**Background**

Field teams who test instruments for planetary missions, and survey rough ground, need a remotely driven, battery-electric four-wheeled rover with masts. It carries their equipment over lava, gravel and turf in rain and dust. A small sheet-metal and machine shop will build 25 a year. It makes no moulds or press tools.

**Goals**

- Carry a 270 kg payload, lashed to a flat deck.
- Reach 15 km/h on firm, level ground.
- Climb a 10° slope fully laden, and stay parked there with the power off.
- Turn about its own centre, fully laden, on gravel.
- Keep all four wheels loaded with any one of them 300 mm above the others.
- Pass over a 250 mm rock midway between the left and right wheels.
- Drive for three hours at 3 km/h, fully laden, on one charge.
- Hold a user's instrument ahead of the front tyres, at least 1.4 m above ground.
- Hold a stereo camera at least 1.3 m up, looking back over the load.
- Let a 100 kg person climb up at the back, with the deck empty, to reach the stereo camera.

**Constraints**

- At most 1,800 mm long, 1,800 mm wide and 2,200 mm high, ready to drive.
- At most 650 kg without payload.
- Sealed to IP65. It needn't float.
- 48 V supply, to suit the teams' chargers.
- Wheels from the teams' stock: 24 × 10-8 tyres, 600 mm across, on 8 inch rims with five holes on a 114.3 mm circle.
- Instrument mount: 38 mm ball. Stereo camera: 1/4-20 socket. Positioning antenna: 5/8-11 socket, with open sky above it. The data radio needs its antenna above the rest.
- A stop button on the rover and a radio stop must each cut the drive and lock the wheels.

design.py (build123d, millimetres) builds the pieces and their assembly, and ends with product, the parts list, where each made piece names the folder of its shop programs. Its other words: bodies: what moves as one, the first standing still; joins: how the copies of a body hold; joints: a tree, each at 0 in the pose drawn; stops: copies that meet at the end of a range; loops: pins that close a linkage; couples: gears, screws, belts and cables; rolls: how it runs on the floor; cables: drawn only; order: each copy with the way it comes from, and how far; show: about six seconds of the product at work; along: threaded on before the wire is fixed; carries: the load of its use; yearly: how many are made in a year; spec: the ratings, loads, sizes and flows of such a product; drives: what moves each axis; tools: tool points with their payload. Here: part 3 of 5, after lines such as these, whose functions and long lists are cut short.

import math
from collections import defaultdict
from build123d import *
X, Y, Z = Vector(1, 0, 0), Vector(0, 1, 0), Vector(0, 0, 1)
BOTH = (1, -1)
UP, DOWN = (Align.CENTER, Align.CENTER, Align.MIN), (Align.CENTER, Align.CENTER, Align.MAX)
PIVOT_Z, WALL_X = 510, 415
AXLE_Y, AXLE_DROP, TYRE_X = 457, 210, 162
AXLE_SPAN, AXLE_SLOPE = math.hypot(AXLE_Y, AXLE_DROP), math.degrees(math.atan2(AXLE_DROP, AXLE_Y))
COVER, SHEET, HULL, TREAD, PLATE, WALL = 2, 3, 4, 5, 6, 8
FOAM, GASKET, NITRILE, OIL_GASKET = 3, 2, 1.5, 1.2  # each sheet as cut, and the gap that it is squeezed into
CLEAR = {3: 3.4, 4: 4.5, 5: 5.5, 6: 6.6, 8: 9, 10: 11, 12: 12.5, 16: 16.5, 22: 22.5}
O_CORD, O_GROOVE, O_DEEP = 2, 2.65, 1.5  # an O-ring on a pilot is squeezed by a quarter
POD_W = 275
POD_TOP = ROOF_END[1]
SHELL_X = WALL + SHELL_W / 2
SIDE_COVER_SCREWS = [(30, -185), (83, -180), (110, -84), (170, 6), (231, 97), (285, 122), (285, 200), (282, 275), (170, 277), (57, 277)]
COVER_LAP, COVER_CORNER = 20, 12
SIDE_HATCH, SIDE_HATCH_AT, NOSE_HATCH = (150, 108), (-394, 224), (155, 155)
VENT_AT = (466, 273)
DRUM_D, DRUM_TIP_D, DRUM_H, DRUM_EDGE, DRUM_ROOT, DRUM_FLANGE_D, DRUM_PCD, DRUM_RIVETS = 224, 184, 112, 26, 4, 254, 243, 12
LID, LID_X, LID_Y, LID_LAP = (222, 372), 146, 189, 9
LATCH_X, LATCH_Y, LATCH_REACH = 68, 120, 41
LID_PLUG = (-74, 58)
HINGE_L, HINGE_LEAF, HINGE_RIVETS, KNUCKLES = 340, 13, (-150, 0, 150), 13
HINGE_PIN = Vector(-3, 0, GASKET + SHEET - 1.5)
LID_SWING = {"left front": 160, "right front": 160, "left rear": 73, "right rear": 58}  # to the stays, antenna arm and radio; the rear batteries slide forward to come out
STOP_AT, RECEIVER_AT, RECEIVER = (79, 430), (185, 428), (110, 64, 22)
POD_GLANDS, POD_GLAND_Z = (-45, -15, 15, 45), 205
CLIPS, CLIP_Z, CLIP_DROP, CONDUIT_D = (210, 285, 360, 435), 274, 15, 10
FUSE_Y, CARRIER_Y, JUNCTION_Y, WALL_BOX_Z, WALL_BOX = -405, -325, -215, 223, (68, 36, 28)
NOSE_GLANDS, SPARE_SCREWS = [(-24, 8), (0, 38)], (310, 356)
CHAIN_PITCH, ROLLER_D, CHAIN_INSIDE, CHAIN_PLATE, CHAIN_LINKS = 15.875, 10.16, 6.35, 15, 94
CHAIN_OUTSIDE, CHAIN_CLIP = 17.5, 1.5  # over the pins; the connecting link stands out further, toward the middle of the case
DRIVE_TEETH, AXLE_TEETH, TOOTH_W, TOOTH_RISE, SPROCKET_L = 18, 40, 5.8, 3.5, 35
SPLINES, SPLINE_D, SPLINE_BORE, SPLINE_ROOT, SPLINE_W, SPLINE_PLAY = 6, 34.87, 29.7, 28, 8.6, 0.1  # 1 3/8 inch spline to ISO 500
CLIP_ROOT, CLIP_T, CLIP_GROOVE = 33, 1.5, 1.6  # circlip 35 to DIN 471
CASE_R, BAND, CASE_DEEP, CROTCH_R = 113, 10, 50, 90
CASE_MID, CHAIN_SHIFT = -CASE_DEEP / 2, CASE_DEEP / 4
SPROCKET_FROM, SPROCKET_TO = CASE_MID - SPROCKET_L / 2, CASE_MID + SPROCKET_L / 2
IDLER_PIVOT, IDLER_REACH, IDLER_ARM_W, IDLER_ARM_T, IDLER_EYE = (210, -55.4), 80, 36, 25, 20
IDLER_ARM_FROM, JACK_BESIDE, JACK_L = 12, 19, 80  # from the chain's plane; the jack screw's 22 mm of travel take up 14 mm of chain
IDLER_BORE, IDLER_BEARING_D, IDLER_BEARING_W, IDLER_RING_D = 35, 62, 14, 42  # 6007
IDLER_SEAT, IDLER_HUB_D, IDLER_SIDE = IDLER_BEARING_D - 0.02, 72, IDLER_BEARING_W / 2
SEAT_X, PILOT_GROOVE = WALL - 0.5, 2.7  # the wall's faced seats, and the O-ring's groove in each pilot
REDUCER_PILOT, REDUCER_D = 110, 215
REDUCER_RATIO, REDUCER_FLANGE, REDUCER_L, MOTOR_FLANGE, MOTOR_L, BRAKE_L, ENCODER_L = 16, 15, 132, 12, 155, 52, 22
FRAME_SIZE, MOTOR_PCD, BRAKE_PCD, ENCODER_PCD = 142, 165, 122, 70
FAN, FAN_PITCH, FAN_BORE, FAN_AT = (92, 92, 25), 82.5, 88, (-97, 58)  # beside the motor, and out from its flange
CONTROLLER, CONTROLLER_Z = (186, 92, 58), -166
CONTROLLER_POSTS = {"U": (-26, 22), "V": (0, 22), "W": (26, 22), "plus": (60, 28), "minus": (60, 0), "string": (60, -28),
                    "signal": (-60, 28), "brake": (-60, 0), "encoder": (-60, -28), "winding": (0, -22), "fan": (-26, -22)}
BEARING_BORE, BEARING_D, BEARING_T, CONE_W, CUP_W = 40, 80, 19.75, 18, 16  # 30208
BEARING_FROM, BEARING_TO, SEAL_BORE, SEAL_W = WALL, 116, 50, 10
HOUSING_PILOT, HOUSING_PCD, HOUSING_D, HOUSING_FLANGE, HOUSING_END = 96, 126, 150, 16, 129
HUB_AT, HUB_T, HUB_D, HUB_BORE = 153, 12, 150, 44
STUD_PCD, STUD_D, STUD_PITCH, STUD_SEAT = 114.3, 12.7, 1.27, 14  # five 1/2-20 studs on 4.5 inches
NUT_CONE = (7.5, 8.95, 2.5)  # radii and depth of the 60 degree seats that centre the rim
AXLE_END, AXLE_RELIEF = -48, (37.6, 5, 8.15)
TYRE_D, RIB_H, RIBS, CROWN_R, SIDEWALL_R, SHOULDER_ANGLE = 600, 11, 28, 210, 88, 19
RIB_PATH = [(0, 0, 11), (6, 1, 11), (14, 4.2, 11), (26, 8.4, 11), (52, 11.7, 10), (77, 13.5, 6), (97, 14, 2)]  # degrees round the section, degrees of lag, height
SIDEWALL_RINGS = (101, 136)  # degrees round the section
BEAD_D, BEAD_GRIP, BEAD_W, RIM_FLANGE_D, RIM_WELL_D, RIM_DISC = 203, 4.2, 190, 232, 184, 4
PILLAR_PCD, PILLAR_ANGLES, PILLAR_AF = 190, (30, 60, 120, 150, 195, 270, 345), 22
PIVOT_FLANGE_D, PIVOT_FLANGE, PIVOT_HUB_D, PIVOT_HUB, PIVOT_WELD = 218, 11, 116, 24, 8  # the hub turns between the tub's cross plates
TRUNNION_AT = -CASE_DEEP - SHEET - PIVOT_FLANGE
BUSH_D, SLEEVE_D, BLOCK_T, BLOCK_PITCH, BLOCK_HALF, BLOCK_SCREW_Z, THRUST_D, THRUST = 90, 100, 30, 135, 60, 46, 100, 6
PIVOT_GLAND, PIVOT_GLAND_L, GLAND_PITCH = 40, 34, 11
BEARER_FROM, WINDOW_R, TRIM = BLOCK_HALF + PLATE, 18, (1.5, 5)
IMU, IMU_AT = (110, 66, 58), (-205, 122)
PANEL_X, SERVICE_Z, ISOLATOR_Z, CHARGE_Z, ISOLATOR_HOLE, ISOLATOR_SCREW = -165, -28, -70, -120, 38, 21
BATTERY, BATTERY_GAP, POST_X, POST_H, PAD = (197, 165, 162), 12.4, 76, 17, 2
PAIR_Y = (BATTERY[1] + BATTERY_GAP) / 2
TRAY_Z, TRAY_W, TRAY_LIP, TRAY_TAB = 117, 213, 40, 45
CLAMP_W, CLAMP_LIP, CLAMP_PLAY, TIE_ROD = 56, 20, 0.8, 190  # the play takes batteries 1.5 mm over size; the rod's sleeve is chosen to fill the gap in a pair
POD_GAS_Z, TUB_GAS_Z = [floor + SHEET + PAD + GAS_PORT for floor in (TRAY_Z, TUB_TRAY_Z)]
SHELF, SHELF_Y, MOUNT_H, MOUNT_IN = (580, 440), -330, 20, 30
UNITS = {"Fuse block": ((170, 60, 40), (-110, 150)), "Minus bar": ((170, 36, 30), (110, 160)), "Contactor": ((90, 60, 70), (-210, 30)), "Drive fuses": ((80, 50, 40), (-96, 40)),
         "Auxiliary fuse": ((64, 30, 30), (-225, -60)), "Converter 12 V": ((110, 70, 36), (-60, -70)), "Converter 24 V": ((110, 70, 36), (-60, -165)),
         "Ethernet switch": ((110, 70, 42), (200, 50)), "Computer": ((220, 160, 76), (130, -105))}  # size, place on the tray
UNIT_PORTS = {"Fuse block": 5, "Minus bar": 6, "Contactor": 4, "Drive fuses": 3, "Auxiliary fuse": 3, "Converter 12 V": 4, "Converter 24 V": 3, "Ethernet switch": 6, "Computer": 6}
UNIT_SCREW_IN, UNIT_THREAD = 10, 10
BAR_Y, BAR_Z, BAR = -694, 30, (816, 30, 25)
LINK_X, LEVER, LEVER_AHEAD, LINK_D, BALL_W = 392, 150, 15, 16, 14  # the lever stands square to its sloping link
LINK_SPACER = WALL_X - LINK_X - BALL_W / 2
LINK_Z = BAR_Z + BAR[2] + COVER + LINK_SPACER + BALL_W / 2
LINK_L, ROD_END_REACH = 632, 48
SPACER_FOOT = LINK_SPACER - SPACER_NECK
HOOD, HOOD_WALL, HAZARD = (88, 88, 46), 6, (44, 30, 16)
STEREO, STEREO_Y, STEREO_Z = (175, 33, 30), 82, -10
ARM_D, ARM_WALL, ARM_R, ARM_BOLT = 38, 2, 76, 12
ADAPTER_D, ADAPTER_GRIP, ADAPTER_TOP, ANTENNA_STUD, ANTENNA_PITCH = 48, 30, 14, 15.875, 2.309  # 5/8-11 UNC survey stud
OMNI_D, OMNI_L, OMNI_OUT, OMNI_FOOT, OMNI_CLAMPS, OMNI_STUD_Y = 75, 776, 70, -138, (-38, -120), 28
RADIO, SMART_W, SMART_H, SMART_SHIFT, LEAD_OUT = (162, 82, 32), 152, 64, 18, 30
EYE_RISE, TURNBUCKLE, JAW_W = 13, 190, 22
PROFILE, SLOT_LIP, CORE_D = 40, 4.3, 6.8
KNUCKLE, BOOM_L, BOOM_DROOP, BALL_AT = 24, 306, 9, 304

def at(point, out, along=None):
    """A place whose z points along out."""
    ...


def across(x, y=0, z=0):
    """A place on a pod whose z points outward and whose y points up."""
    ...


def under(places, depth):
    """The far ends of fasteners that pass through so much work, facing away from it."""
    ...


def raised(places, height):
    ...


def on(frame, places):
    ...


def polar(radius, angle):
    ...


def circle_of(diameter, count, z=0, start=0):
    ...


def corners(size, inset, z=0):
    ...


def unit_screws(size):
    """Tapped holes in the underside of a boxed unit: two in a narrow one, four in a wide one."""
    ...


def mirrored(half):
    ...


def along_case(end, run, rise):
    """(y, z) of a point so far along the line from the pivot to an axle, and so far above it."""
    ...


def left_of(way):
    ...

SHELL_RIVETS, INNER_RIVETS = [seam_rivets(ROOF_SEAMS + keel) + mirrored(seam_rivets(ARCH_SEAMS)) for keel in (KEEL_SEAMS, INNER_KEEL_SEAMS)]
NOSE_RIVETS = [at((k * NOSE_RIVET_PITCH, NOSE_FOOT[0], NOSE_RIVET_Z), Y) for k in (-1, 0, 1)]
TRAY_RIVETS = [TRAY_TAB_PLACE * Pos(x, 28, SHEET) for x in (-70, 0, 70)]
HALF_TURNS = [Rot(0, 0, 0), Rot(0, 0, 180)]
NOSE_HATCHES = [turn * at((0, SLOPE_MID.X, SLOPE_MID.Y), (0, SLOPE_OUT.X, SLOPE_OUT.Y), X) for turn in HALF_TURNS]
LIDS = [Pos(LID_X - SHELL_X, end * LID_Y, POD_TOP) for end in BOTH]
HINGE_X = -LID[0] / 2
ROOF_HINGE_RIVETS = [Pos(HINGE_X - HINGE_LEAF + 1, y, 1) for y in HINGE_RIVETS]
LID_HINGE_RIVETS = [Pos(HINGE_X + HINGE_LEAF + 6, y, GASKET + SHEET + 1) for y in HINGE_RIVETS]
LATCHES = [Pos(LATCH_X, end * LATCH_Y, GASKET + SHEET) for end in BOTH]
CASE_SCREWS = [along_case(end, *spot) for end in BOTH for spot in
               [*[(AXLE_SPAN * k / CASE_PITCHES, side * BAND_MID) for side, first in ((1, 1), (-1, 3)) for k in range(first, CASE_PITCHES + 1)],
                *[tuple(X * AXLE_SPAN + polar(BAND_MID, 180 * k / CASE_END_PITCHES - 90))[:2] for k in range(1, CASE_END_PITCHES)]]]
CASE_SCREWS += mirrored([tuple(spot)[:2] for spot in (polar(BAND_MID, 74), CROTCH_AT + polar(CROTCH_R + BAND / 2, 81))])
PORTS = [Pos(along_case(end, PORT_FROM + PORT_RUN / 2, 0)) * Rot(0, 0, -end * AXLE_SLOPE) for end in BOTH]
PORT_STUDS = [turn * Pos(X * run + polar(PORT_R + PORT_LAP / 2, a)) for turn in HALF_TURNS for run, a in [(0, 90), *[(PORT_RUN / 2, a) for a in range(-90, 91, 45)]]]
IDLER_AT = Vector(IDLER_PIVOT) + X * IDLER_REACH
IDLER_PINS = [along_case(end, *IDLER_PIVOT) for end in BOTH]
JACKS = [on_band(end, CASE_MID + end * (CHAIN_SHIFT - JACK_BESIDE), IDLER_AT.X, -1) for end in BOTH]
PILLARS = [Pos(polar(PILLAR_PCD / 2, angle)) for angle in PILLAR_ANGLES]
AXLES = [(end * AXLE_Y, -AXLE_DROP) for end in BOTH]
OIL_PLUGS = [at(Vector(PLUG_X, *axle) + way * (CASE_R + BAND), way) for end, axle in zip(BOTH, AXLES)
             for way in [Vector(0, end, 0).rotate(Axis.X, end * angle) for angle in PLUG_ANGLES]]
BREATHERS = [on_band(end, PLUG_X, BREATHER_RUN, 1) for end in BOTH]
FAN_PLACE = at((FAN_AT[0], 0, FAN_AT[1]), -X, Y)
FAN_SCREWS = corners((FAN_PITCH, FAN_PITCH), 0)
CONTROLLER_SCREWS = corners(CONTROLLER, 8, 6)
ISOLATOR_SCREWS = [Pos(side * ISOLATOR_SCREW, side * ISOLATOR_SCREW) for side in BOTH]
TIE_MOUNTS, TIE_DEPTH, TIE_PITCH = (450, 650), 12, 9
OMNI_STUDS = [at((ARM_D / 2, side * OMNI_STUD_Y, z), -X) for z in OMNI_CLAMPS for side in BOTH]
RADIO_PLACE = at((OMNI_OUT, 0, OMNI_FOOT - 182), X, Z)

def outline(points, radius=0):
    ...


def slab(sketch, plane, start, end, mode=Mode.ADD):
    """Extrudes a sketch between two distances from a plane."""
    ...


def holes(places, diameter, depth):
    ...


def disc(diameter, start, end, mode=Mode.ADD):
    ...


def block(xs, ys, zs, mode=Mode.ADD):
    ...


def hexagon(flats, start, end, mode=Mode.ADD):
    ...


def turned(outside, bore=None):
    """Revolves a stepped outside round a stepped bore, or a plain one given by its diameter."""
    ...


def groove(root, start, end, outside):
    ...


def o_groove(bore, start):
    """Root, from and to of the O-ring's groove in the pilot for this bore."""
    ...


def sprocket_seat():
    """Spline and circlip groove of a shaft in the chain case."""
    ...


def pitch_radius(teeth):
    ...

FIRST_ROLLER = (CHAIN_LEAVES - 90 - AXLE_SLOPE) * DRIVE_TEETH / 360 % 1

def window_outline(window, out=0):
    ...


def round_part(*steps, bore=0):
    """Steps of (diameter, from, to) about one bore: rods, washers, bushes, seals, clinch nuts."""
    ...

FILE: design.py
def make_gland():
    with BuildPart() as gland:
        add(round_part((16, -8, 0), (15.2, 0, 25), (21.2, 5.5, 20)))
        hexagon(19, 0, 3.5)
        Hole(5)
    return gland.part


def make_pivot_gland():
    with BuildPart() as gland:
        add(round_part((PIVOT_GLAND, -10, 0), (44, 0, PIVOT_GLAND_L)))
        hexagon(46, 0, 6)
        with GridLocations(GLAND_PITCH, GLAND_PITCH, 2, 2):
            Hole(9.1 / 2)
    return gland.part


def make_oil_plug():
    with BuildPart() as screw:
        disc(16, -BAND, 0)
        hexagon(8, -5, 0, Mode.SUBTRACT)
    return screw.part


def hex_fitting(thread, length, flats, high):
    with BuildPart() as fitting:
        add(round_part((thread, -length, 0), (flats - 1, 0, high)))
        hexagon(flats, 0, 3)
    return fitting.part


def o_ring(bore):
    with BuildPart() as ring:
        Torus(bore / 2 - O_DEEP + O_CORD / 2, O_CORD / 2)
    return ring.part


def make_circlip():
    with BuildPart() as clip:
        add(round_part((CLIP_ROOT + 8, -CLIP_T, 0), bore=CLIP_ROOT))
        block((-3, 3), (-CLIP_ROOT, 0), (-CLIP_T, 0), Mode.SUBTRACT)
    return clip.part


def make_slot_nut():
    with BuildPart() as nut:
        slab(outline(mirrored([(5.5, -6), (8, -3.2), (8, 0)])), Plane.XZ, -10, 10)
        Hole(8 / 2)
    return nut.part


def make_eye_bolt():
    with BuildPart() as bolt:
        add(round_part((6, -16, 0), (14, 0, 4)))
        with Locations((0, 0, EYE_RISE)):
            Torus(9, 2.5, rotation=(90, 0, 0))
    return bolt.part


def make_turnbuckle():
    """The origin is the jaw's pin."""
    with BuildPart() as buckle:
        with BuildSketch(Plane.YZ):
            SlotCenterPoint((0, 14), (0, 0), 14)
            Circle(6.2 / 2, mode=Mode.SUBTRACT)
        extrude(amount=JAW_W / 2, both=True)
        block((3 - JAW_W / 2, JAW_W / 2 - 3), (-7, 7), (-7, 26), Mode.SUBTRACT)
        with BuildSketch(Plane.YZ), Locations((0, 115)):
            SlotOverall(72, 18, rotation=90)
            SlotOverall(52, 9, rotation=90, mode=Mode.SUBTRACT)
        extrude(amount=4.5, both=True)
        add(round_part((6, 30, 101), (6, 129, TURNBUCKLE - 7)))
        with Locations(across(0, 0, TURNBUCKLE)):
            add(round_part((20, -3.5, 3.5), bore=11))
    return buckle.part

# ---------------------------------------------------------------- Bought units: wheels and drive

CROWN_AT = Vector(TYRE_D / 2 - RIB_H - CROWN_R, 0)
SIDEWALL_AT = CROWN_AT + polar(CROWN_R - SIDEWALL_R, SHOULDER_ANGLE)


def on_tyre(angle, rise=0):
    """(radius, across) of a point over the carcass, so many degrees round its section from the crown."""
    turn = abs(angle)
    point = CROWN_AT + polar(CROWN_R + rise, turn) if turn <= SHOULDER_ANGLE else SIDEWALL_AT + polar(SIDEWALL_R + rise, turn)
    return point.X, math.copysign(point.Y, angle)


def tyre_section(wall):
    with BuildSketch() as section:
        with BuildLine():
            for angles in ((-141, -90, -SHOULDER_ANGLE), (-SHOULDER_ANGLE, 0, SHOULDER_ANGLE), (SHOULDER_ANGLE, 90, 141)):
                ThreePointArc(*[on_tyre(angle, -wall) for angle in angles])
            bead = [(RIM_FLANGE_D / 2 + 2, BEAD_W / 2 - wall), ((BEAD_D - BEAD_GRIP) / 2, BEAD_W / 2 - wall)]
            Polyline(on_tyre(141, -wall), *bead, *[(r, -z) for r, z in bead[::-1]], on_tyre(-141, -wall))
        make_face()
    return section.sketch


def make_tyre():
    """Balloon tyre with swept paddle ribs, and two rings on each sidewall."""
    sections = []
    for angle, lag, high in [(-a, lag, h) for a, lag, h in RIB_PATH[:0:-1]] + RIB_PATH:
        (root_r, root_z), (tip_r, tip_z) = on_tyre(angle, -4), on_tyre(angle, high)
        wide = 4 + high / 2
        sections.append(Rot(0, 0, -lag) * Wire.make_polygon([(root_r, -wide, root_z), (tip_r, -3, tip_z), (tip_r, 3, tip_z), (root_r, wide, root_z)]))
    rib = Solid.make_loft(sections)
    with BuildPart() as tyre:
        with BuildSketch(Plane.XZ):
            add(tyre_section(0))
            with Locations(*[on_tyre(side * angle, -1) for angle in SIDEWALL_RINGS for side in BOTH]):
                Circle(3)
        revolve(axis=Axis.Z)
        with PolarLocations(0, RIBS):
            add(rib)
        revolve(Plane.XZ * tyre_section(9), Axis.Z, mode=Mode.SUBTRACT)
    return tyre.part


def make_rim():
    face = HUB_AT + HUB_T - TYRE_X
    half = [(RIM_FLANGE_D / 2, BEAD_W / 2), (BEAD_D / 2, BEAD_W / 2), (BEAD_D / 2, 76), (RIM_WELL_D / 2, 62)]
    back = [(RIM_WELL_D / 2 - 2.5, 63), (BEAD_D / 2 - 2.5, 77), (BEAD_D / 2 - 2.5, BEAD_W / 2), (BEAD_D / 2 + 1, BEAD_W / 2 + 3), (RIM_FLANGE_D / 2 - 5, BEAD_W / 2 + 3), (RIM_FLANGE_D / 2 - 3, BEAD_W / 2 + 8), (RIM_FLANGE_D / 2, BEAD_W / 2 + 8)]
    with BuildPart() as rim:
        revolve(Plane.XZ * outline(back + half + [(r, -z) for r, z in (back + half)[::-1]]), Axis.Z)
        disc(RIM_WELL_D - 2, face, face + RIM_DISC)
        with Locations(*circle_of(STUD_PCD, 5, face + RIM_DISC)):
            Hole(NUT_CONE[0], RIM_DISC)
            Cone(*NUT_CONE, align=DOWN, mode=Mode.SUBTRACT)
        disc(68, face, face + 12)  # centre cap
        disc(64, face, face + 10, Mode.SUBTRACT)
        with Locations(at((-RIM_WELL_D / 2 + 2, 0, 66), (1, 0, 2))):
            Cylinder(3, 26, align=UP)  # valve
    return rim.part


def make_wheel_nut():
    with BuildPart() as nut:
        Cone(*NUT_CONE, align=DOWN)
        hexagon(19, 0, 15)
        Hole(STUD_D / 2)
    return nut.part


def race(z):
    """Radius of a tapered bearing's raceway, from the cone's back face."""
    return 37 - z / 4


def make_bearing_cone():
    with BuildPart() as cone:
        revolve(Plane.XZ * outline([(BEARING_BORE / 2, 0), (28, 0), (28, 2), (race(3), 3), (race(17), 17), (25, 17), (25, CONE_W), (BEARING_BORE / 2, CONE_W)]), Axis.Z)
    return cone.part


def make_bearing_cup():
    start = BEARING_T - CUP_W
    with BuildPart() as cup:
        revolve(Plane.XZ * outline([(race(start) + 0.04, start), (BEARING_D / 2, start), (BEARING_D / 2, BEARING_T), (race(BEARING_T) + 0.04, BEARING_T)]), Axis.Z)
    return cup.part


def idler_ring(outside, bore):
    return round_part((outside, -IDLER_BEARING_W / 2, IDLER_BEARING_W / 2), bore=bore)


def chain_rollers():
    """Roller centres, with the drive sprocket at the origin and the axle along x; the idler lifts the lower run."""
    wheels = [(Vector(0, 0), pitch_radius(DRIVE_TEETH)), (Vector(AXLE_SPAN, 0), pitch_radius(AXLE_TEETH)), (IDLER_AT, -pitch_radius(DRIVE_TEETH))]
    runs = list(zip(wheels, wheels[1:] + wheels[:1]))
    normals = [math.degrees(math.atan2((b - a).Y, (b - a).X) + math.acos((ra - rb) / (b - a).length)) for (a, ra), (b, rb) in runs]
    stretches = []
    for ((a, ra), (b, rb)), arrive, leave in zip(runs, normals, normals[1:] + normals[:1]):
        straight = Edge.make_line(a + polar(ra, arrive), b + polar(rb, arrive))
        wrap = -((arrive - leave) % 360) if rb > 0 else (leave - arrive) % 360
        arc = Edge.make_three_point_arc(*[b + polar(rb, arrive + wrap * part) for part in (0, 0.5, 1)])
        stretches += [[straight, straight.length / CHAIN_PITCH], [arc, -wrap / math.degrees(2 * math.asin(CHAIN_PITCH / 2 / rb))]]
    stretches[4][1] += CHAIN_LINKS - sum(links for _, links in stretches)  # the slack
    rollers, reached = [], FIRST_ROLLER
    for edge, links in stretches:
        while reached < links:
            rollers.append(edge @ (reached / links))
            reached += 1
        reached -= links
    return rollers


def make_chain():
    rollers = chain_rollers()
    ways = [left_of((b - a).normalized()) for a, b in zip(rollers[-1:] + rollers[:-1], rollers[1:] + rollers[:1])]
    with BuildPart() as chain:
        with BuildSketch(mode=Mode.PRIVATE) as plates:
            add(outline([roller + way * CHAIN_PLATE / 2 for roller, way in zip(rollers, ways)]))
            add(outline([roller - way * CHAIN_PLATE / 2 for roller, way in zip(rollers, ways)]), mode=Mode.SUBTRACT)
        for side in BOTH:
            slab(plates.sketch, Plane.XY, *sorted((side * CHAIN_INSIDE / 2, side * CHAIN_OUTSIDE / 2)))
        with Locations(*rollers):
            Cylinder(ROLLER_D / 2, CHAIN_INSIDE)
        with BuildSketch(Plane.XY.offset(-CHAIN_OUTSIDE / 2)):
            SlotCenterPoint((rollers[26] + rollers[27]) / 2, rollers[27], ROLLER_D)  # connecting link
        extrude(amount=-CHAIN_CLIP)
    return chain.part


MOTOR_AT = WALL + REDUCER_L
BRAKE_AT = MOTOR_AT + MOTOR_L
ENCODER_AT = BRAKE_AT + BRAKE_L
MOTOR_SCREWS, BRAKE_SCREWS, ENCODER_SCREWS = circle_of(MOTOR_PCD, 4, start=45), circle_of(BRAKE_PCD, 3, start=90), circle_of(ENCODER_PCD, 2)


def motor_flange():
    with BuildSketch() as shape:
        Rectangle(FRAME_SIZE, FRAME_SIZE)
        Circle(MOTOR_PCD / 2 + 12, mode=Mode.INTERSECT)
    return shape.sketch


def make_reducer():
    with BuildPart() as case:
        add(round_part((REDUCER_PILOT - 0.06, -WALL, 0), (REDUCER_D, SEAT_X - WALL, REDUCER_FLANGE), (FRAME_SIZE - 2, 0, REDUCER_L)))
        groove(*o_groove(REDUCER_PILOT, PILOT_GROOVE - WALL), REDUCER_PILOT)
        slab(motor_flange(), Plane.XY, REDUCER_L - 18, REDUCER_L)
        Hole(50.1 / 2)
        disc(110, 40, 100, Mode.SUBTRACT)
        disc(80.1, 107.9, 122.1, Mode.SUBTRACT)
        disc(130.05, REDUCER_L - 5, REDUCER_L, Mode.SUBTRACT)
        holes(circle_of(PILLAR_PCD, 24, REDUCER_FLANGE), CLEAR[10], WALL + REDUCER_FLANGE)
        holes(raised(MOTOR_SCREWS, REDUCER_L), 10, 18)
    return case.part


def make_reducer_output():
    """Planet carrier and shaft."""
    with BuildPart() as shaft:
        turned([(SPLINE_D, AXLE_END, SPROCKET_TO), (50, SPROCKET_TO, WALL + 40.1), (109, WALL + 40.1, WALL + 99.9)])
        disc(21, WALL + 60, WALL + 100, Mode.SUBTRACT)
        sprocket_seat()
    return shaft.part


def make_reducer_input():
    """Sun pinion with its keyed hub."""
    with BuildPart() as sun:
        add(round_part((20, 61, 101), (50, 100.5, REDUCER_L - 6), (80, 108, 122)))
        disc(24.02, 103, REDUCER_L, Mode.SUBTRACT)
        block((-4, 4), (0, 15.3), (103, REDUCER_L), Mode.SUBTRACT)
    return sun.part


def make_motor():
    """Flange to IEC 72, FF165."""
    with BuildPart() as stator:
        add(round_part((130, -3.5, 0), (FRAME_SIZE - 2, 0, MOTOR_L)))
        slab(motor_flange(), Plane.XY, 0, MOTOR_FLANGE)
        Hole(24.1 / 2)
        disc(81, 25, MOTOR_L - 25, Mode.SUBTRACT)
        for rib in range(6):
            groove(130, 24 + 9 * rib, 29 + 9 * rib, FRAME_SIZE)
        block((-40, 40), (-100, -58), (85, 135))  # terminal box
        holes(raised(MOTOR_SCREWS, MOTOR_FLANGE), CLEAR[10], MOTOR_FLANGE)
        holes(raised(BRAKE_SCREWS, MOTOR_L), 6, 14)
    return stator.part


def make_motor_rotor():
    with BuildPart() as rotor:
        add(round_part((24, -28, MOTOR_L + 26), (80, 25.1, MOTOR_L - 25.1), (10, 0, MOTOR_L + BRAKE_L + 16)))
        block((-12, 12), (10, 12), (MOTOR_L + 2, MOTOR_L + 26), Mode.SUBTRACT)  # flat for the brake's hub
        block((-5, 5), (4, 5), (MOTOR_L + BRAKE_L, MOTOR_L + BRAKE_L + 16), Mode.SUBTRACT)  # flat for the encoder's hub
        block((-4, 4), (0, 15), (-26, -7))  # key
    return rotor.part


def make_brake():
    with BuildPart() as magnet:
        add(round_part((142, 0, BRAKE_L), bore=44.1))
        disc(108, 5, 15, Mode.SUBTRACT)
        block((-8, 8), (68, 88), (24, 30))  # hand release
        holes(raised(BRAKE_SCREWS, BRAKE_L), CLEAR[6], BRAKE_L)
        holes(raised(ENCODER_SCREWS, BRAKE_L), 4, 10)
    return magnet.part


def make_brake_disc():
    with BuildPart() as lining:
        add(round_part((44, 2, 24), (104, 5.1, 14.9), bore=24.04))
        block((-12, 12), (10.02, 13), (2, 24))
    return lining.part


def make_encoder():
    with BuildPart() as case:
        add(round_part((80, 0, 3), (58, 0, ENCODER_L)))
        disc(16.1, 0, ENCODER_L - 3, Mode.SUBTRACT)
        disc(44, 8, 11, Mode.SUBTRACT)
        holes(raised(ENCODER_SCREWS, 3), CLEAR[4], 3)
    return case.part


def make_encoder_hub():
    with BuildPart() as hub:
        add(round_part((16, 1, 17), (42, 8.1, 10.9), bore=10.02))
        block((-5, 5), (4.01, 6), (1, 17))
    return hub.part


def make_fan():
    with BuildPart() as fan:
        with BuildSketch():
            RectangleRounded(*FAN[:2], 4)
            Circle(FAN_BORE / 2, mode=Mode.SUBTRACT)
            Circle(18)
            with PolarLocations(31, 7):
                Rectangle(28, 2)
        extrude(amount=FAN[2])
        holes(raised(FAN_SCREWS, FAN[2]), CLEAR[4], FAN[2])
    return fan.part


def make_motor_controller():
    length, width, high = CONTROLLER
    with BuildPart() as unit:
        Box(length, width, 6, align=UP)
        Box(length - 32, width, high - 8, align=UP)
        with Locations(*[Pos(spot) for spot in CONTROLLER_POSTS.values()]):
            Cylinder(7, high, align=UP)
        holes(CONTROLLER_SCREWS, CLEAR[5], 6)
    return unit.part


def make_battery():
    with BuildPart() as battery:
        with BuildSketch():
            RectangleRounded(*BATTERY[:2], 6)
        extrude(amount=BATTERY[2])
        chamfer(battery.edges().group_by(Axis.Z)[-1], 2)
        with GridLocations(2 * POST_X, 0, 2, 1):
            Box(16, 16, BATTERY[2] + POST_H, align=UP)
    return battery.part


def make_rod_end():
    """Its shank points along x."""
    with BuildPart() as eye:
        Cylinder(14, 10.5)
        with Locations(at((0, 0, 0), X)):
            Cylinder(10 / 2, ROD_END_REACH, align=UP)
        Sphere(9.55, mode=Mode.SUBTRACT)
    return eye.part


def make_rod_end_ball():
    with BuildPart() as ball:
        Sphere(9.5)
        Box(20, 20, BALL_W, mode=Mode.INTERSECT)
        Hole(10.05 / 2)
    return ball.part


def make_tray_mount():
    with BuildPart() as mount:
        disc(25, 0, MOUNT_H)
        holes([at((0, 0, 0), -Z), Pos(0, 0, MOUNT_H)], 6, 9.6)
    return mount.part


# ---------------------------------------------------------------- Bought units: fittings and electronics


def sockets(size, count):
    """A row of terminals or sockets on top of a boxed unit."""
    return [Vector((k - (count - 1) / 2) * size[0] / (count + 0.5), 0, size[2]) for k in range(count)]


def boxed_unit(size, ports=0, screw=5, fins=0):
    with BuildPart() as unit:
        with BuildSketch():
            RectangleRounded(*size[:2], 4)
        extrude(amount=size[2] - 6 * bool(ports))
        chamfer(unit.edges().group_by(Axis.Z)[-1], 1.5)
        if fins:
            with Locations(*[(0, side * size[1] / 3, size[2]) for side in BOTH]), GridLocations(size[0] / (fins + 1), 0, fins, 1):
                Box(size[0] / fins / 2, size[1] / 2.8, 26, mode=Mode.SUBTRACT)
        if ports:
            with Locations(*sockets(size, ports)):
                Box(11, 12, 6, align=DOWN)
        holes(unit_screws(size), screw, UNIT_THREAD)
    return unit.part


def tray_unit(name):
    return boxed_unit(UNITS[name][0], UNIT_PORTS[name], fins=12 * name.startswith(("Computer", "Converter")))


def make_inertial_unit():
    with BuildPart() as unit:
        add(boxed_unit(IMU))
        with Locations(*corners(IMU, 10)):
            Cone(14, 10, 20, align=UP)  # corner bumpers
        add(across(IMU[0] / 2, 0, 22) * round_part((16, 0, 22)))  # capped socket
    return unit.part


def hinge_half(leaf, web, first, rivets):
    """One leaf of a cranked piano hinge, with every other knuckle; the first leaf holds the pin."""
    pitch, pin = HINGE_L / KNUCKLES, at(HINGE_PIN, -Y)
    with BuildPart() as half:
        slab(outline(leaf), Plane.XZ, -HINGE_L / 2, HINGE_L / 2)
        for k in range(first, KNUCKLES, 2):
            start, end = -HINGE_L / 2 + k * pitch + 0.15, -HINGE_L / 2 + (k + 1) * pitch - 0.15
            slab(outline(web), Plane.XZ, start, end)
            add(pin * round_part((5, start, end)))
        add(pin * round_part((2.5 + 0.1 * first, -HINGE_L / 2, HINGE_L / 2)), mode=Mode.SUBTRACT if first else Mode.ADD)
        holes(on(Pos(-HINGE_X, 0), rivets), 3.2, 1)
    return half.part


def strip(start, end, low, high):
    return [(start, low), (end, low), (end, high), (start, high)]


def make_hinge_leaf():
    return hinge_half(strip(-HINGE_LEAF - 4, HINGE_PIN.X - 2, 0, 1), strip(HINGE_PIN.X - 2, HINGE_PIN.X, 0, 2), 0, ROOF_HINGE_RIVETS)


def make_hinge_flap():
    top = GASKET + SHEET
    return hinge_half(strip(0, HINGE_LEAF + 10, top, top + 1), strip(HINGE_PIN.X + 0.5, 0, top, top + 1), 1, LID_HINGE_RIVETS)


def make_latch():
    with BuildPart() as latch:
        add(round_part((24, 0, 8), (16, -7.5, 0)))
        chamfer(latch.edges().sort_by(Axis.Z)[-1], 2)
        Hole(12.1 / 2)
    return latch.part


def make_latch_cam():
    """The cam reaches under the roof. It is screwed to a slotted spindle that is captive in the barrel; the two are drawn as one"""
    face = -2 * SHEET - GASKET
    with BuildPart() as cam:
        with BuildSketch(Plane.XY.offset(face)):
            SlotCenterPoint(((LATCH_REACH - 9) / 2, 0), (0, 0), 18)
        extrude(amount=-3)
        disc(12, face, 8)
        block((-6, 6), (-1, 1), (5, 8), Mode.SUBTRACT)
    return cam.part


def make_stop_button():
    with BuildPart() as button:
        add(round_part((22, -45, 16), (30, 0, 9), (44, 16, 32)))
        fillet(button.edges().sort_by(Axis.Z)[-1], 8)
    return button.part


def make_vent():
    with BuildPart() as vent:
        add(round_part((12, -10, 0), (36, 0, 6)))
        fillet(vent.edges().sort_by(Axis.Z)[-1], 3)
        disc(16, 3, 6, Mode.SUBTRACT)
    return vent.part


def make_isolator():
    with BuildPart() as switch:
        block((-27, 27), (-27, 27), (-HULL - 48, -HULL))
        disc(ISOLATOR_HOLE - 1, -HULL, 14)
        block((-17, 17), (-6, 6), (14, 32))
        holes(raised(ISOLATOR_SCREWS, -HULL), 5, UNIT_THREAD)
    return switch.part


def make_conduit_clip():
    with BuildPart() as clip:
        with BuildSketch(Plane.YZ):
            with Locations((-CLIP_DROP, CONDUIT_D / 2 + 1.5)):
                Circle(CONDUIT_D / 2 + 1.2)
            add(outline([(-CLIP_DROP, 0), (7, 0), (7, 1), (-CLIP_DROP, 1)]))
            with Locations((-CLIP_DROP, CONDUIT_D / 2 + 1.5)):
                Circle(CONDUIT_D / 2 + 0.2, mode=Mode.SUBTRACT)
        extrude(amount=6, both=True)
        Hole(CLEAR[5] / 2)
    return clip.part


def edge_guard(window):
    wall, lip = TRIM
    with BuildPart() as guard:
        for out, start, end, mode in ((lip, -wall, PLATE + wall, Mode.ADD), (-wall, -wall, PLATE + wall, Mode.SUBTRACT)):
            slab(window_outline((0, 0, *window[2:]), out), Plane.XY, start, end, mode)
        with BuildSketch():
            add(window_outline((0, 0, *window[2:]), lip))
            add(window_outline((0, 0, *window[2:])), mode=Mode.SUBTRACT)
        extrude(amount=PLATE, mode=Mode.SUBTRACT)
    return guard.part


def make_tie_mount():
    with BuildPart() as mount:
        Box(28, 28, 2, align=UP)
        Box(10, 12, TIE_DEPTH - SHEET - 3, align=UP)
        with BuildSketch(Plane.XZ), Locations((0, TIE_DEPTH - SHEET)):
            SlotCenterToCenter(2 * TIE_PITCH, 8)
            SlotCenterToCenter(2 * TIE_PITCH, 5.4, mode=Mode.SUBTRACT)
        extrude(amount=2.4, both=True)
    return mount.part


def make_stereo_camera():
    length, deep, high = STEREO
    with BuildPart() as camera:
        with BuildSketch(Plane.XZ):
            SlotOverall(length, high, align=(Align.CENTER, Align.MIN))
        extrude(amount=deep / 2, both=True)
        with BuildSketch(Plane.XZ.offset(-deep / 2)), Locations((0, high / 2)):
            SlotOverall(length - 5, high - 5)  # window
        extrude(amount=1, mode=Mode.SUBTRACT)
        holes([at((side * 60, deep / 2, high / 2), Y) for side in BOTH], 18, 3)
        holes([at((0, 0, 0), -Z)], 6.35, 8)  # 1/4-20 tripod socket
    return camera.part


def make_hazard_camera():
    with BuildPart() as camera:
        add(boxed_unit(HAZARD))
        disc(18, HAZARD[2], HAZARD[2] + 12)
        disc(12, HAZARD[2] + 10, HAZARD[2] + 12, Mode.SUBTRACT)
    return camera.part


def clipped_square(width, z, shift):
    with BuildSketch(Plane.XY.offset(z)) as shape:
        with Locations((0, shift)):
            Rectangle(width, width)
        chamfer(shape.vertices(), width / 6)
    return shape.sketch


def make_positioning_antenna():
    with BuildPart() as receiver:
        loft([clipped_square(width, z, SMART_SHIFT) for width, z in ((92, 0), (124, 42), (SMART_W, 56), (SMART_W, SMART_H))], ruled=True)
        with Locations(at((20, -10, 12), (0.6, -0.8, -0.1))):
            Cylinder(6.5, 118, align=UP)  # whip for the correction link
        holes([at((0, 0, 0), -Z)], ANTENNA_STUD, 22)
    return receiver.part


def make_positioning_radome():
    with BuildPart() as radome:
        loft([clipped_square(width, SMART_H + z, SMART_SHIFT) for width, z in ((SMART_W, 0), (SMART_W - 8, 9), (SMART_W - 44, 19), (50, 23))], ruled=True)
    return radome.part


def make_cable_strap():
    radius = ADAPTER_D / 2
    leaves = 180 - math.degrees(math.acos((radius - 3) / LEAD_OUT))
    with BuildPart() as band:
        with BuildSketch():
            for thick, mode in ((1.5, Mode.ADD), (0, Mode.SUBTRACT)):
                rim, tip = [[centre + polar(r + thick, side * leaves) for side in BOTH] for centre, r in ((Vector(), radius), (X * -LEAD_OUT, 3))]
                with BuildLine():
                    Line(rim[0], tip[0])
                    ThreePointArc(tip[0], (-LEAD_OUT - 3 - thick, 0), tip[1])
                    Line(tip[1], rim[1])
                    ThreePointArc(rim[1], (radius + thick, 0), rim[0])
                make_face(mode=mode)
        extrude(amount=6, both=True)
    return band.part


def make_radio_antenna():
    """Radome, base sleeve, pole plate and radio carrier; the origin is the top of the pole."""
    with BuildPart() as antenna:
        with Locations((OMNI_OUT, 0, OMNI_FOOT)):
            add(round_part((OMNI_D + 6, 0, 120), (OMNI_D, 0, OMNI_L), (OMNI_D + 3, OMNI_L - 12, OMNI_L)))
        fillet(antenna.edges().sort_by(Axis.Z)[-1], 4)
        block((ARM_D / 2, 38), (-38, 38), (OMNI_FOOT, OMNI_FOOT + 118))
        block((OMNI_OUT - 22, OMNI_OUT), (-32, 32), (OMNI_FOOT - 262, OMNI_FOOT))
        holes(OMNI_STUDS, 6, 14)
        holes(on(RADIO_PLACE, under(unit_screws(RADIO), 0)), CLEAR[5], 22)
    return antenna.part


def make_pole_clamp():
    with BuildPart() as saddle:
        block((-ARM_D / 2 - 9, -4), (-38, 38), (-14, 14))
        Hole(ARM_D / 2)
        holes([across(0, side * OMNI_STUD_Y) for side in BOTH], CLEAR[6], ARM_D)
    return saddle.part


def make_knuckle_fork():
    """Pivot joint for the profile, with its clamping lever; the origin is its axis."""
    with BuildPart() as fork:
        block((-20, 20), (-20, 20), (-KNUCKLE, 4 - KNUCKLE))
        block((-20, 20), (-11, 11), (-KNUCKLE, 0))
        Cylinder(11, PROFILE, rotation=(0, 90, 0))
        block((-10, 10), (-20, 20), (4 - KNUCKLE, 20), Mode.SUBTRACT)
        with Locations(across(0)):
            add(round_part((8, -20, 20), (18, 20, 42)))
        block((32, 42), (-62, 0), (-5, 5))
        disc(8, -KNUCKLE - 20, -KNUCKLE)
    return fork.part


def make_knuckle_tongue():
    with BuildPart() as tongue:
        block((-20, 20), (-13, 13), (KNUCKLE - 3, KNUCKLE + 6))
        block((-10, 10), (-11, 11), (0, KNUCKLE))
        Cylinder(11, 20, rotation=(0, 90, 0))
        holes([across(10)], 8.1, 20)
        disc(8, KNUCKLE, KNUCKLE + 26)
    return tongue.part


def make_clamp_lever():
    with BuildPart() as lever:
        add(round_part((8, -16, 0), (20, 0, 40)))
        block((-6, 56), (-7, 7), (30, 42))
    return lever.part


def make_mounting_ball():
    with BuildPart() as ball:
        add(round_part((8, -10, 0), (28, 0, 6), (15, 0, 26)))
        with Locations((0, 0, 39)):
            Sphere(19)
    return ball.part


def make_leg_ball():
    with BuildPart() as ball:
        Cone(28, 22, 7, align=UP)
        disc(12, 0, 22)
        with Locations((0, 0, 29)):
            Sphere(12.5)
    return ball.part


# ---------------------------------------------------------------- Where each copy goes, in the order of assembly

PLACES, BODIES, JOINS, CABLES = defaultdict(list), defaultdict(list), [], []
JOINTS, COUPLES, LOOPS, DRIVES, WHEELS = [], [], [], [], []
CHASSIS = Pos(0, 0, PIVOT_Z) * Rot(0, 0, -90)
FROM_ABOVE = {"travel": 130, "beyond": [Z * 300]}  # down into the open tub, then along to its end wall


def listed(vector):
    return [round(value, 4) for value in vector]


class Stage:
    """A sub-assembly: its frame, the body that it moves with, and its steps."""

    def __init__(self, name, frame, body):
        self.name, self.frame, self.body, self.steps = name, frame, body, []

    def point(self, *point):
        return (self.frame * Pos(*point)).position

    def way(self, direction):
        return listed(self.point(direction) - self.frame.position)

    def copy(self, piece, place=Pos(), body=None):
        PLACES[piece].append(self.frame * place)
        name = f"{piece}-{len(PLACES[piece])}"
        BODIES[body or self.body].append(name)
        return name

    def step(self, names, way, travel, **words):
        self.steps.append({"put": names, **(words or {"from": self.way(way), "travel": travel})} if self.steps else {"put": names})
        return names

    def put(self, piece, places=Pos(), way=None, travel=60, body=None, join=None, beyond=(), **words):
        """Copies of a piece, each coming from way, or from its own +z, after the moves beyond. join: a copy and the kind of join."""
        batches = defaultdict(list)
        names = [self.copy(piece, place, body) for place in (places if isinstance(places, list) else [places])]
        for name, place in zip(names, places if isinstance(places, list) else [places]):
            batches[tuple(listed(Plane(place).z_dir if way is None else way))].append(name)
            JOINS.extend([[name, *join]] if join else [])
        for direction, batch in batches.items():
            path = {"path": [self.way(move) for move in (Vector(direction) * travel, *beyond)]} if beyond else {}
            self.step(batch, Vector(direction), travel, **path, **words)
        return names if isinstance(places, list) else names[0]

    def bolt(self, screw, places, grip, size, travel=20, beyond=()):
        self.put(screw, places)
        self.put(f"Lock nut M{size}", under(places, grip), travel=travel, beyond=beyond)

    def clinched(self, piece, nuts, place=Pos(), way=Z):
        """A sheet piece whose nuts, listed by size, are pressed in beforehand."""
        bench = self.aside(f"{piece.lower()} {len(PLACES[piece]) + 1} with its nuts", place)
        sheet = bench.put(piece)
        for size, places in nuts.items():
            bench.put(f"Clinch nut M{size}", places, travel=20, join=(sheet, "press"))
        self.take(bench, way)
        return sheet

    def take(self, stage, way=Z, travel=300, **words):
        first = not self.steps
        self.steps.append({"group": stage.name, "steps": stage.steps})
        self.steps.append({"put": ["@" + stage.name], **({} if first else words or {"from": self.way(way), "travel": travel})})

    def aside(self, name, place=Pos(), body=None):
        return Stage(name, self.frame * place, body or self.body)

    def via(self, *points):
        """A run of cable that is tied to this stage."""
        return self.body, [self.point(point) for point in points]


def hinge(name, stage, moves, point, axis=X, **words):
    """The point lies in the stage's frame, the axis in the tub's."""
    JOINTS.append({"name": name, "type": "hinge", "on": stage.body, "moves": moves, "at": listed(stage.point(point)), "axis": rover.way(axis), **words})


def lead(diameter, finish, *runs):
    """A cable along these runs, each corner rounded to a little over three diameters; between runs it hangs free."""
    through = []
    for body, points in runs:
        ways = [(b - a).normalized() for a, b in zip(points, points[1:])]
        marks = [(points[0], ways[0])]
        for corner, before, after in zip(points[1:], ways, ways[1:]):
            back = max(3.3 * diameter * math.tan(math.radians(before.get_angle(after)) / 2), 1)
            marks += [(corner - before * back, before), (corner + after * back, after)]
        through += [[body, listed(point), listed(way)] for point, way in [*marks, (points[-1], ways[-1])]]
    CABLES.append({"d": diameter, "finish": finish, "through": through})


def close_port(stage, place, gasket, cover, screws):
    stage.put(gasket, place)
    if isinstance(cover, Stage):
        stage.take(cover, Plane(place).z_dir, 200)
    else:
        stage.put(cover, place * Pos(0, 0, GASKET))
    stage.put("Cover screw", on(place, raised(screws, GASKET + COVER)))


def fit_glands(stage, places, wall, piece="Gland"):
    stage.put(piece, places)
    stage.put("Panel nut M16", under(places, wall), travel=12)


def fit_batteries(stage, place):
    stage.put("Battery pad", place, travel=300, join=(stage.tray, "glue"))
    rod = stage.put("Tie rod", place * Pos(0, 0, TIE_ROD - 12), travel=300)
    stage.put("Rod sleeve", place * Pos(0, 0, PAD), travel=300, join=(rod, "press"))
    stage.put("Battery", [place * Pos(0, end * PAIR_Y, PAD) for end in BOTH], travel=300)
    stage.put("Battery clamp", place * Pos(0, 0, PAD + BATTERY[2]), travel=100)
    stage.put("Lock nut M6", place * Pos(0, 0, PAD + BATTERY[2] + COVER), travel=100)


def build_axle(pod, wheel, spot):
    shaft = pod.aside(f"{wheel} shaft", across(0, *spot), wheel)
    stub = shaft.put("Axle shaft")
    # The hub is pressed home against the collar and MAG welded all round on both faces, preheated to 250 C.
    # The weldment is tempered at 580 C before it is faced, reamed and ground.
    hub = shaft.put("Wheel hub", Pos(0, 0, HUB_AT), join=(stub, "weld"))
    shaft.put("Wheel stud", circle_of(STUD_PCD, 5, HUB_AT), -Z, join=(hub, "press"))
    axle = pod.aside(f"{wheel} axle", across(0, *spot))
    housing = axle.put("Axle housing")
    for place, way in ((Pos(0, 0, BEARING_FROM), -Z), (at((0, 0, BEARING_TO), -Z), Z)):
        cup, cone = axle.step([axle.copy("Bearing cup", place), axle.copy("Bearing cone", place, wheel)], way, 60)
        JOINS.extend([[cup, housing, "press"], [cone, stub, "press"]])
    axle.put("Shaft seal", Pos(0, 0, HOUSING_END - SEAL_W - 1), join=(housing, "press"))
    axle.take(shaft, Z, 200)
    axle.put("Bearing nut", at((0, 0, BEARING_FROM), -Z), travel=80, body=wheel)
    axle.put("Housing O-ring", Pos(0, 0, PILOT_GROOVE + O_GROOVE / 2), -Z, 80)
    JOINS.append([housing, pod.wall, "glue"])  # flange sealant round the screws
    pod.take(axle, X, 350)
    pod.put("Button screw M10x25", under(on(across(0, *spot), circle_of(HOUSING_PCD, 6)), 0))


def build_shell(pod, side):
    wall = pod.wall = pod.put("Inner wall", across(0))
    band = pod.put("Case band", across(-CASE_DEEP), -X, join=(wall, "weld"))  # unbroken, oil-tight TIG fillets on both sides: 6 mm outside the case and 4 mm inside
    middle = Pos(SHELL_X, 0, 0)
    pod.strips = [pod.put("Keel", middle, X, 300), *pod.put("Wheel arch", on(middle, HALF_TURNS), X, 300)]
    pod.tray = pod.clinched("Pod tray", {6: [at((LID_X - SHELL_X, end * LID_Y, TRAY_Z), -Z) for end in BOTH]}, middle)
    pod.put("Rivet 5x6", [middle * turn * place for turn in HALF_TURNS for place in TRAY_RIVETS])
    pod.strips.append(pod.clinched(f"{side.title()} roof", {4: [nut for hatch in NOSE_HATCHES for nut in under(on(hatch, corners(NOSE_HATCH, COVER_LAP / 2)), SHEET)]}, middle, X))
    JOINS.extend([piece, wall, "glue"] for piece in pod.strips)  # riveted wet in polyurethane sealant, which also closes the reliefs between the flanges
    pod.put("Rivet 5x6", [middle * turn * place for turn in HALF_TURNS for place in NOSE_RIVETS])
    pod.put("Rivet 5x11", [at((0, *spot), -X) for spot in INNER_RIVETS])
    return band


def build_idler(pod, name, end, jack):
    pivot, centre = [Vector(CASE_MID + end * CHAIN_SHIFT, *along_case(end, run, IDLER_AT.Y)) for run in (IDLER_PIVOT[0], IDLER_AT.X)]
    roller = min(chain_rollers(), key=lambda point: (point - IDLER_AT - Y * pitch_radius(DRIVE_TEETH)).length)
    swing = pod.aside(name, at(pivot, X * -end, centre - pivot))
    arm = swing.put("Idler arm")
    swing.put("Idler stub", Pos(IDLER_REACH, 0), -Z, join=(arm, "press"))
    wheel = pod.aside(f"{name} sprocket", at(centre, X * end, Vector(centre.X, *along_case(end, roller.X, roller.Y)) - centre), name)
    sprocket = wheel.put("Idler sprocket")
    ring, _ = wheel.step([wheel.copy("Idler bearing"), wheel.copy("Idler inner ring", body=pod.body)], Z, 40)
    JOINS.append([ring, sprocket, "press"])  # a light press that spares the bearing's play, with retaining compound
    swing.take(wheel, -Z, 60)
    swing.put("Circlip 35", Pos(IDLER_REACH, 0, -IDLER_SIDE), -Z)
    swing.put("Idler pin", way=-Z)
    pod.take(swing, -X, 80)
    pod.put("Button screw M10x25", across(WALL, pivot.Y, pivot.Z))
    screw = pod.aside(f"{name} jack screw", jack)  # set from under the rover, with wheel and hatch on
    screw.put("Hex bolt M10x80", Pos(0, 0, JACK_L - (CASE_R + BAND + IDLER_AT.Y - IDLER_ARM_W / 2)))
    screw.put("Sealing nut", way=-Z)
    pod.take(screw, Plane(jack).z_dir, JACK_L)
    hinge(name, pod, name, centre)
    return sprocket

def build_drive(pod, side, wheels):
    sprocket, rotor = f"{side} sprocket", f"{side} rotor"
    gear = pod.aside(f"{side} drive unit", across(0))
    case, output, sun = gear.step([gear.copy("Reducer", Pos(0, 0, WALL)), gear.copy("Reducer output", body=sprocket), gear.copy("Reducer input", Pos(0, 0, WALL), rotor)], Z, 0)
    gear.put("Reducer O-ring", Pos(0, 0, PILOT_GROOVE + O_GROOVE / 2), -Z, 80)
    JOINS.append([case, pod.wall, "glue"])  # flange sealant round the screws
    pod.take(gear, X, 350)
    pod.put("Pivot pillar", on(across(-CASE_DEEP), PILLARS), -X)
    pod.put("Cap screw M10x45", on(across(WALL + REDUCER_FLANGE), PILLARS), travel=320)
    motor = pod.step([pod.copy("Motor", across(MOTOR_AT)), pod.copy("Motor rotor", across(MOTOR_AT), rotor)], X, 200)
    cooler = pod.aside(f"{side} fan", across(MOTOR_AT + MOTOR_FLANGE))
    cooler.clinched("Fan bracket", {4: under(on(FAN_PLACE, FAN_SCREWS), COVER)})
    cooler.put("Fan", FAN_PLACE)
    cooler.put("Cap screw M4x30", on(FAN_PLACE, raised(FAN_SCREWS, FAN[2])))
    pod.take(cooler, X, 200)
    pod.put("Cap screw M10x30", [across(MOTOR_AT + MOTOR_FLANGE + COVER * (screw.position.X < 0)) * screw for screw in MOTOR_SCREWS])
    pod.step([pod.copy("Brake", across(BRAKE_AT)), pod.copy("Brake disc", across(BRAKE_AT), rotor)], X, 100)
    pod.put("Cap screw M6x65", on(across(ENCODER_AT), BRAKE_SCREWS), travel=80)
    pod.step([pod.copy("Encoder", across(ENCODER_AT)), pod.copy("Encoder hub", across(ENCODER_AT), rotor)], X, 60)
    pod.put("Button screw M4x10", on(across(ENCODER_AT + 3), ENCODER_SCREWS))
    twin = pod.put("Drive sprocket", across(CASE_MID), -X, body=sprocket)
    pod.put("Circlip 35", across(SPROCKET_FROM), -X, body=sprocket)
    hinge(f"{side} drive", pod, sprocket, (0, 0, 0))
    hinge(rotor, pod, rotor, (MOTOR_AT + MOTOR_L / 2, 0, 0))
    COUPLES.append({"follows": rotor, "drive": f"{side} drive", "ratio": REDUCER_RATIO, "between": [sun, output], "unit": True})
    # 10 N m rated, and 22 at the controller's current limit, through 16:1 at 94%; the chains make that 330 and 730 N m a side.
    # Rated torque holds to 3400 rpm, 11 km/h; with its field weakened the motor runs on to 5600 rpm, 18 km/h.
    DRIVES.append({"joint": f"{side} drive", "by": motor, "rated": 150, "peak": 330, "speed": 2100, "brake": True})
    for end, jack, (wheel, spot) in zip(BOTH, JACKS, wheels):
        facing = at((CASE_MID, *spot), X * end, Y * end)
        wheel_sprocket = pod.put("Axle sprocket", facing, -X, body=wheel)
        pod.put("Circlip 35", across(SPROCKET_FROM, *spot), -X, body=wheel)
        idler = build_idler(pod, wheel.replace("wheel", "idler"), end, jack)
        chain = pod.put("Chain", at((CASE_MID + end * CHAIN_SHIFT, 0, 0), X * end, Y * end) * Rot(0, 0, -AXLE_SLOPE), in_place="opened")
        hinge(wheel, pod, wheel, (BEARING_TO / 2, *spot))
        COUPLES.append({"follows": wheel, "drive": f"{side} drive", "ratio": DRIVE_TEETH / AXLE_TEETH, "between": [wheel_sprocket, twin], "belt": chain})
        COUPLES.append({"follows": wheel.replace("wheel", "idler"), "drive": f"{side} drive", "ratio": -1, "between": [idler, twin], "belt": chain,
                        "crossed": True})  # the idler runs on the back of the chain


def close_case(pod, side):
    rear, front = BREATHERS if side == "left" else BREATHERS[::-1]
    pod.put("Oil plug", [*OIL_PLUGS, front], travel=20)  # 1.75 litres in each leg; the plug in front lies flush under the link
    pod.put("Breather", rear)
    cover = pod.aside(f"{pod.name} case cover", across(-CASE_DEEP - SHEET))
    sheet = cover.put("Case cover")
    cover.put("Hatch stud", under([port * stud for port in PORTS for stud in PORT_STUDS], -SHEET), Z, 20, join=(sheet, "press"))
    pod.take(cover, -X, 60)
    JOINS.append([sheet, pod.band, "glue"])  # flange sealant, on pillars and idler pins too, so that the screws clamp metal on metal
    pod.put("Button screw M5x16", [at((-CASE_DEEP - SHEET, *spot), -X) for spot in CASE_SCREWS])  # tightened to 7 N m, on bare seats
    pod.put("Button screw M10x25", [at((-CASE_DEEP - SHEET, *spot), -X) for spot in IDLER_PINS])
    ports = under(on(across(-CASE_DEEP), PORTS), SHEET)
    pod.put("Chain hatch gasket", ports)
    pod.put("Chain hatch", raised(ports, OIL_GASKET))  # with its wheel hanging, a hatch comes off below the tub
    pod.put("Thin nut M5", [port * stud for port in ports for stud in raised(PORT_STUDS, OIL_GASKET + SHEET)])
    pivot = pod.aside(f"{pod.name} trunnion", across(TRUNNION_AT))
    tube = pivot.put("Trunnion")
    plate = pivot.put("Pivot flange", join=(tube, "weld"))  # unbroken fillets: 8 mm inside the hub and 3 mm round the tube
    pivot.put("Lead guide", join=(plate, "glue"))
    pod.take(pivot, -X, 60)
    pod.put("Sunk screw M10x30", under(on(across(TRUNNION_AT), PILLARS), 0))
    pod.put("V-ring", across(TRUNNION_AT), -X, 240, join=(plate, "press"))  # stretched over the hub
    pod.put("Thrust washer", across(TRUNNION_AT - PIVOT_HUB - THRUST), -X, 220)


def close_pod(pod, side):
    outer = pod.aside(f"{side} outer wall", across(POD_W - SHEET))
    wall = outer.put("Outer wall")
    cover_screws, hatch_screws = [Pos(spot) for spot in mirrored(SIDE_COVER_SCREWS)], corners(SIDE_HATCH, COVER_LAP / 2)
    outer.put("Clinch nut M4", under(cover_screws + on(Pos(SIDE_HATCH_AT), hatch_screws), 0), travel=10, join=(wall, "press"))
    outer.put("Vent", Pos(*VENT_AT, SHEET))
    outer.put("Panel nut M12", at(VENT_AT, -Z))
    pod.take(outer, X, 150)
    JOINS.extend([piece, wall, "glue"] for piece in pod.strips)  # sealant, as on the inner wall
    pod.put("Rivet 5x6", [across(POD_W, *spot) for spot in SHELL_RIVETS])
    cover = pod.aside(f"{side} side cover", across(POD_W + GASKET))
    sheet = cover.put("Side cover")
    cover.put("Drum", way=-Z, travel=130, join=(sheet, "glue"))  # riveted wet in polyurethane sealant, which also fills the groove round its root
    cover.put("Rivet 3x4", circle_of(DRUM_PCD, DRUM_RIVETS, COVER))
    close_port(pod, across(POD_W), "Side gasket", cover, cover_screws)
    close_port(pod, across(POD_W, *SIDE_HATCH_AT), "Side hatch gasket", "Side hatch", hatch_screws)
    for end, hatch, seat in zip(BOTH, on(Pos(SHELL_X, 0), NOSE_HATCHES), on(Pos(SHELL_X, 0), LIDS)):
        plate = "Nose hatch"
        if (side, end) == ("right", 1):
            plate = pod.aside("gland hatch", hatch * Pos(0, 0, GASKET))
            plate.put("Gland hatch")
            for piece, spot in zip(("Gland", "Blanking plug"), NOSE_GLANDS):
                fit_glands(plate, [Pos(*spot, COVER)], COVER, piece)
        close_port(pod, hatch, "Nose gasket", plate, corners(NOSE_HATCH, COVER_LAP / 2))
        fit_batteries(pod, Pos(LID_X, end * LID_Y, TRAY_Z + SHEET))
        build_lid(pod, f"{side} {'front' if (side == 'right') == (end > 0) else 'rear'}", seat)


def build_lid(pod, corner, seat):
    lid = pod.aside(f"{corner} lid", seat, f"{corner} lid")
    plate = lid.put("Plugged lid" if corner == "right rear" else "Battery lid")
    if corner == "right rear":
        fit_glands(lid, [Pos(*LID_PLUG, GASKET + SHEET)], SHEET, "Blanking plug")
    lid.put("Lid gasket", way=-Z, join=(plate, "glue"))
    lid.step([lid.copy("Hinge flap", Pos(HINGE_X, 0)), lid.copy("Hinge leaf", Pos(HINGE_X, 0), pod.body)], Z, 60)
    lid.put("Rivet 3x4", LID_HINGE_RIVETS)
    latches = [f"{corner} latch {k + 1}" for k in range(len(LATCHES))]
    hinge(lid.name, pod, lid.name, seat.position + X * HINGE_X + HINGE_PIN, -Y if corner.startswith("left") else Y,
          range=[0, LID_SWING[corner]], after=dict.fromkeys(latches, 90), holds_by="hand")
    for name, latch, end in zip(latches, LATCHES, BOTH):
        barrel = lid.put("Latch", latch)
        lid.put("Panel nut M16", under([latch], SHEET))
        hinge(name, lid, name, latch.position, Z * end, range=[0, 90], holds_by=[barrel, lid.put("Latch cam", latch, -Z, body=name)])
    pod.take(lid, path=[pod.way(X * -8), pod.way(Z * 60)])
    pod.put("Rivet 3x4", on(seat, ROOF_HINGE_RIVETS))


def build_pod(side, turn):
    pod = Stage(f"{side} pod", CHASSIS * turn * Pos(WALL_X, 0, 0), f"{side} pod")
    wheels = [(f"{side} {'rear' if (turn * Pos(0, y)).position.Y > 0 else 'front'} wheel", (y, z)) for y, z in AXLES]
    pod.band = build_shell(pod, side)
    for wheel, spot in wheels:
        build_axle(pod, wheel, spot)
    pod.put("Motor controller", across(WALL, 0, CONTROLLER_Z), X, 300)
    pod.put("Button screw M5x12", on(across(WALL, 0, CONTROLLER_Z), CONTROLLER_SCREWS))
    fuse = pod.aside(f"{side} string fuse", across(WALL, 0, WALL_BOX_Z))
    fuse.put("Fuse carrier")
    fuse.put("String fuse", Pos(FUSE_Y, 0, WALL))
    fuse.put("Sunk screw M6x16", on(Pos(FUSE_Y, 0), unit_screws(WALL_BOX)))
    pod.take(fuse, X)
    pod.put("Junction box", across(WALL, JUNCTION_Y, WALL_BOX_Z), travel=300)
    pod.put("Button screw M6x16", [across(0, y, WALL_BOX_Z) * screw for y in (CARRIER_Y, JUNCTION_Y) for screw in unit_screws(WALL_BOX)])
    pod.put("Gland", [at((0, y, POD_GLAND_Z), -X) for y in POD_GLANDS])
    pod.put("Gas outlet", across(WALL, 0, POD_GAS_Z))
    pod.put("Button screw M5x8", [at((0, y, WALL_BOX_Z), -X) for y in SPARE_SCREWS])
    clips = [at((0, y, CLIP_Z), -X, -Y) for y in CLIPS]
    if side == "right":
        pod.put("Conduit clip", clips)
        pod.put("Stop button", Pos(*STOP_AT, POD_TOP))
        pod.put("Panel nut M22", at((*STOP_AT, POD_TOP - SHEET), -Z))
        pod.put("Radio stop", Pos(*RECEIVER_AT, POD_TOP))
        pod.put("Button screw M5x12", on(Pos(*RECEIVER_AT, POD_TOP - SHEET), unit_screws(RECEIVER)))
    pod.put("Button screw M5x8", raised(clips, side == "right"))  # on the left they only shut the holes
    build_drive(pod, side, wheels)
    close_case(pod, side)
    build_link(pod, side)
    close_pod(pod, side)
    for end, (wheel, spot) in zip(BOTH, wheels):
        tyre = pod.aside(f"{wheel} and tyre", across(TYRE_X, *spot), wheel)
        rim = tyre.put("Rim")
        WHEELS.append([wheel, tyre.put("Tyre", Rot(0, 90 - 90 * end, 0), Z, 300, join=(rim, "press"))])  # levered over the flange and seated by its air
        pod.take(tyre, X)
        pod.put("Wheel nut", on(across(HUB_AT + HUB_T + RIM_DISC, *spot), circle_of(STUD_PCD, 5)), travel=150, body=wheel)
    return pod


def link_ends(side):
    """The link's ball on the pod, and its ball on the bar, in the tub's frame."""
    x = LINK_X if side == "left" else -LINK_X
    return Vector(x, -LEVER_AHEAD, LEVER), Vector(x, BAR_Y, LINK_Z)


def build_link(pod, side):
    back, front = link_ends(side)
    way = (front - back).normalized()
    link = Stage(f"{side} link", CHASSIS * at((back + front) / 2, way, X), f"{side} link")
    link.put("Link rod")
    for end, pin, body in ((-1, X, pod.body), (1, Y, "differential")):
        eye = link.aside(f"{side} link end on the {body}", at(Z * (end * (front - back).length / 2), pin, Z * -end))
        upright = Pos() if end < 0 else eye.frame.inverse() * CHASSIS * Pos(front)
        eye.step([eye.copy("Rod end"), eye.copy("Rod end ball", upright, body)], Z, 0)
        eye.put("Thin nut M10", at((((front - back).length - LINK_L) / 2, 0, 0), -X), X)
        link.take(eye, Z * end, 40)
    ahead = math.copysign(LEVER_AHEAD, -back.X)
    pod.put("Link plate", at((0, 0, LEVER), -X, Y))
    pod.put("Hex bolt M10x35", at((-SPACER_FOOT, -ahead, LEVER), -X))  # in the hole that takes the other pod's pin
    pod.take(link, -X, 80)
    pod.put("Rod end spacer", at((-SPACER_FOOT, ahead, LEVER), -X), Z, 30)
    pod.put("Cap screw M10x55", at((-LINK_SPACER - BALL_W, ahead, LEVER), -X))  # the screws through the rod ends are tightened to 50 N m
    for piece, x in (("Washer M10", WALL), ("Lock nut M10", WALL + 2)):
        pod.put(piece, [across(x, y, LEVER) for y in (ahead, -ahead)], travel=17.5, beyond=[Z * 60, X * 300])
    JOINTS.append({"name": link.name, "type": "ball", "on": pod.body, "moves": link.name, "at": listed(rover.point(back)), "axis": rover.way(way),
                   "range": [-30, 30]})  # a rod end turns freely about its bolt and tilts 13 degrees across it
    LOOPS.append({"between": [link.name, "differential"], "type": "ball", "at": listed(rover.point(front)), "axis": listed(Z)})
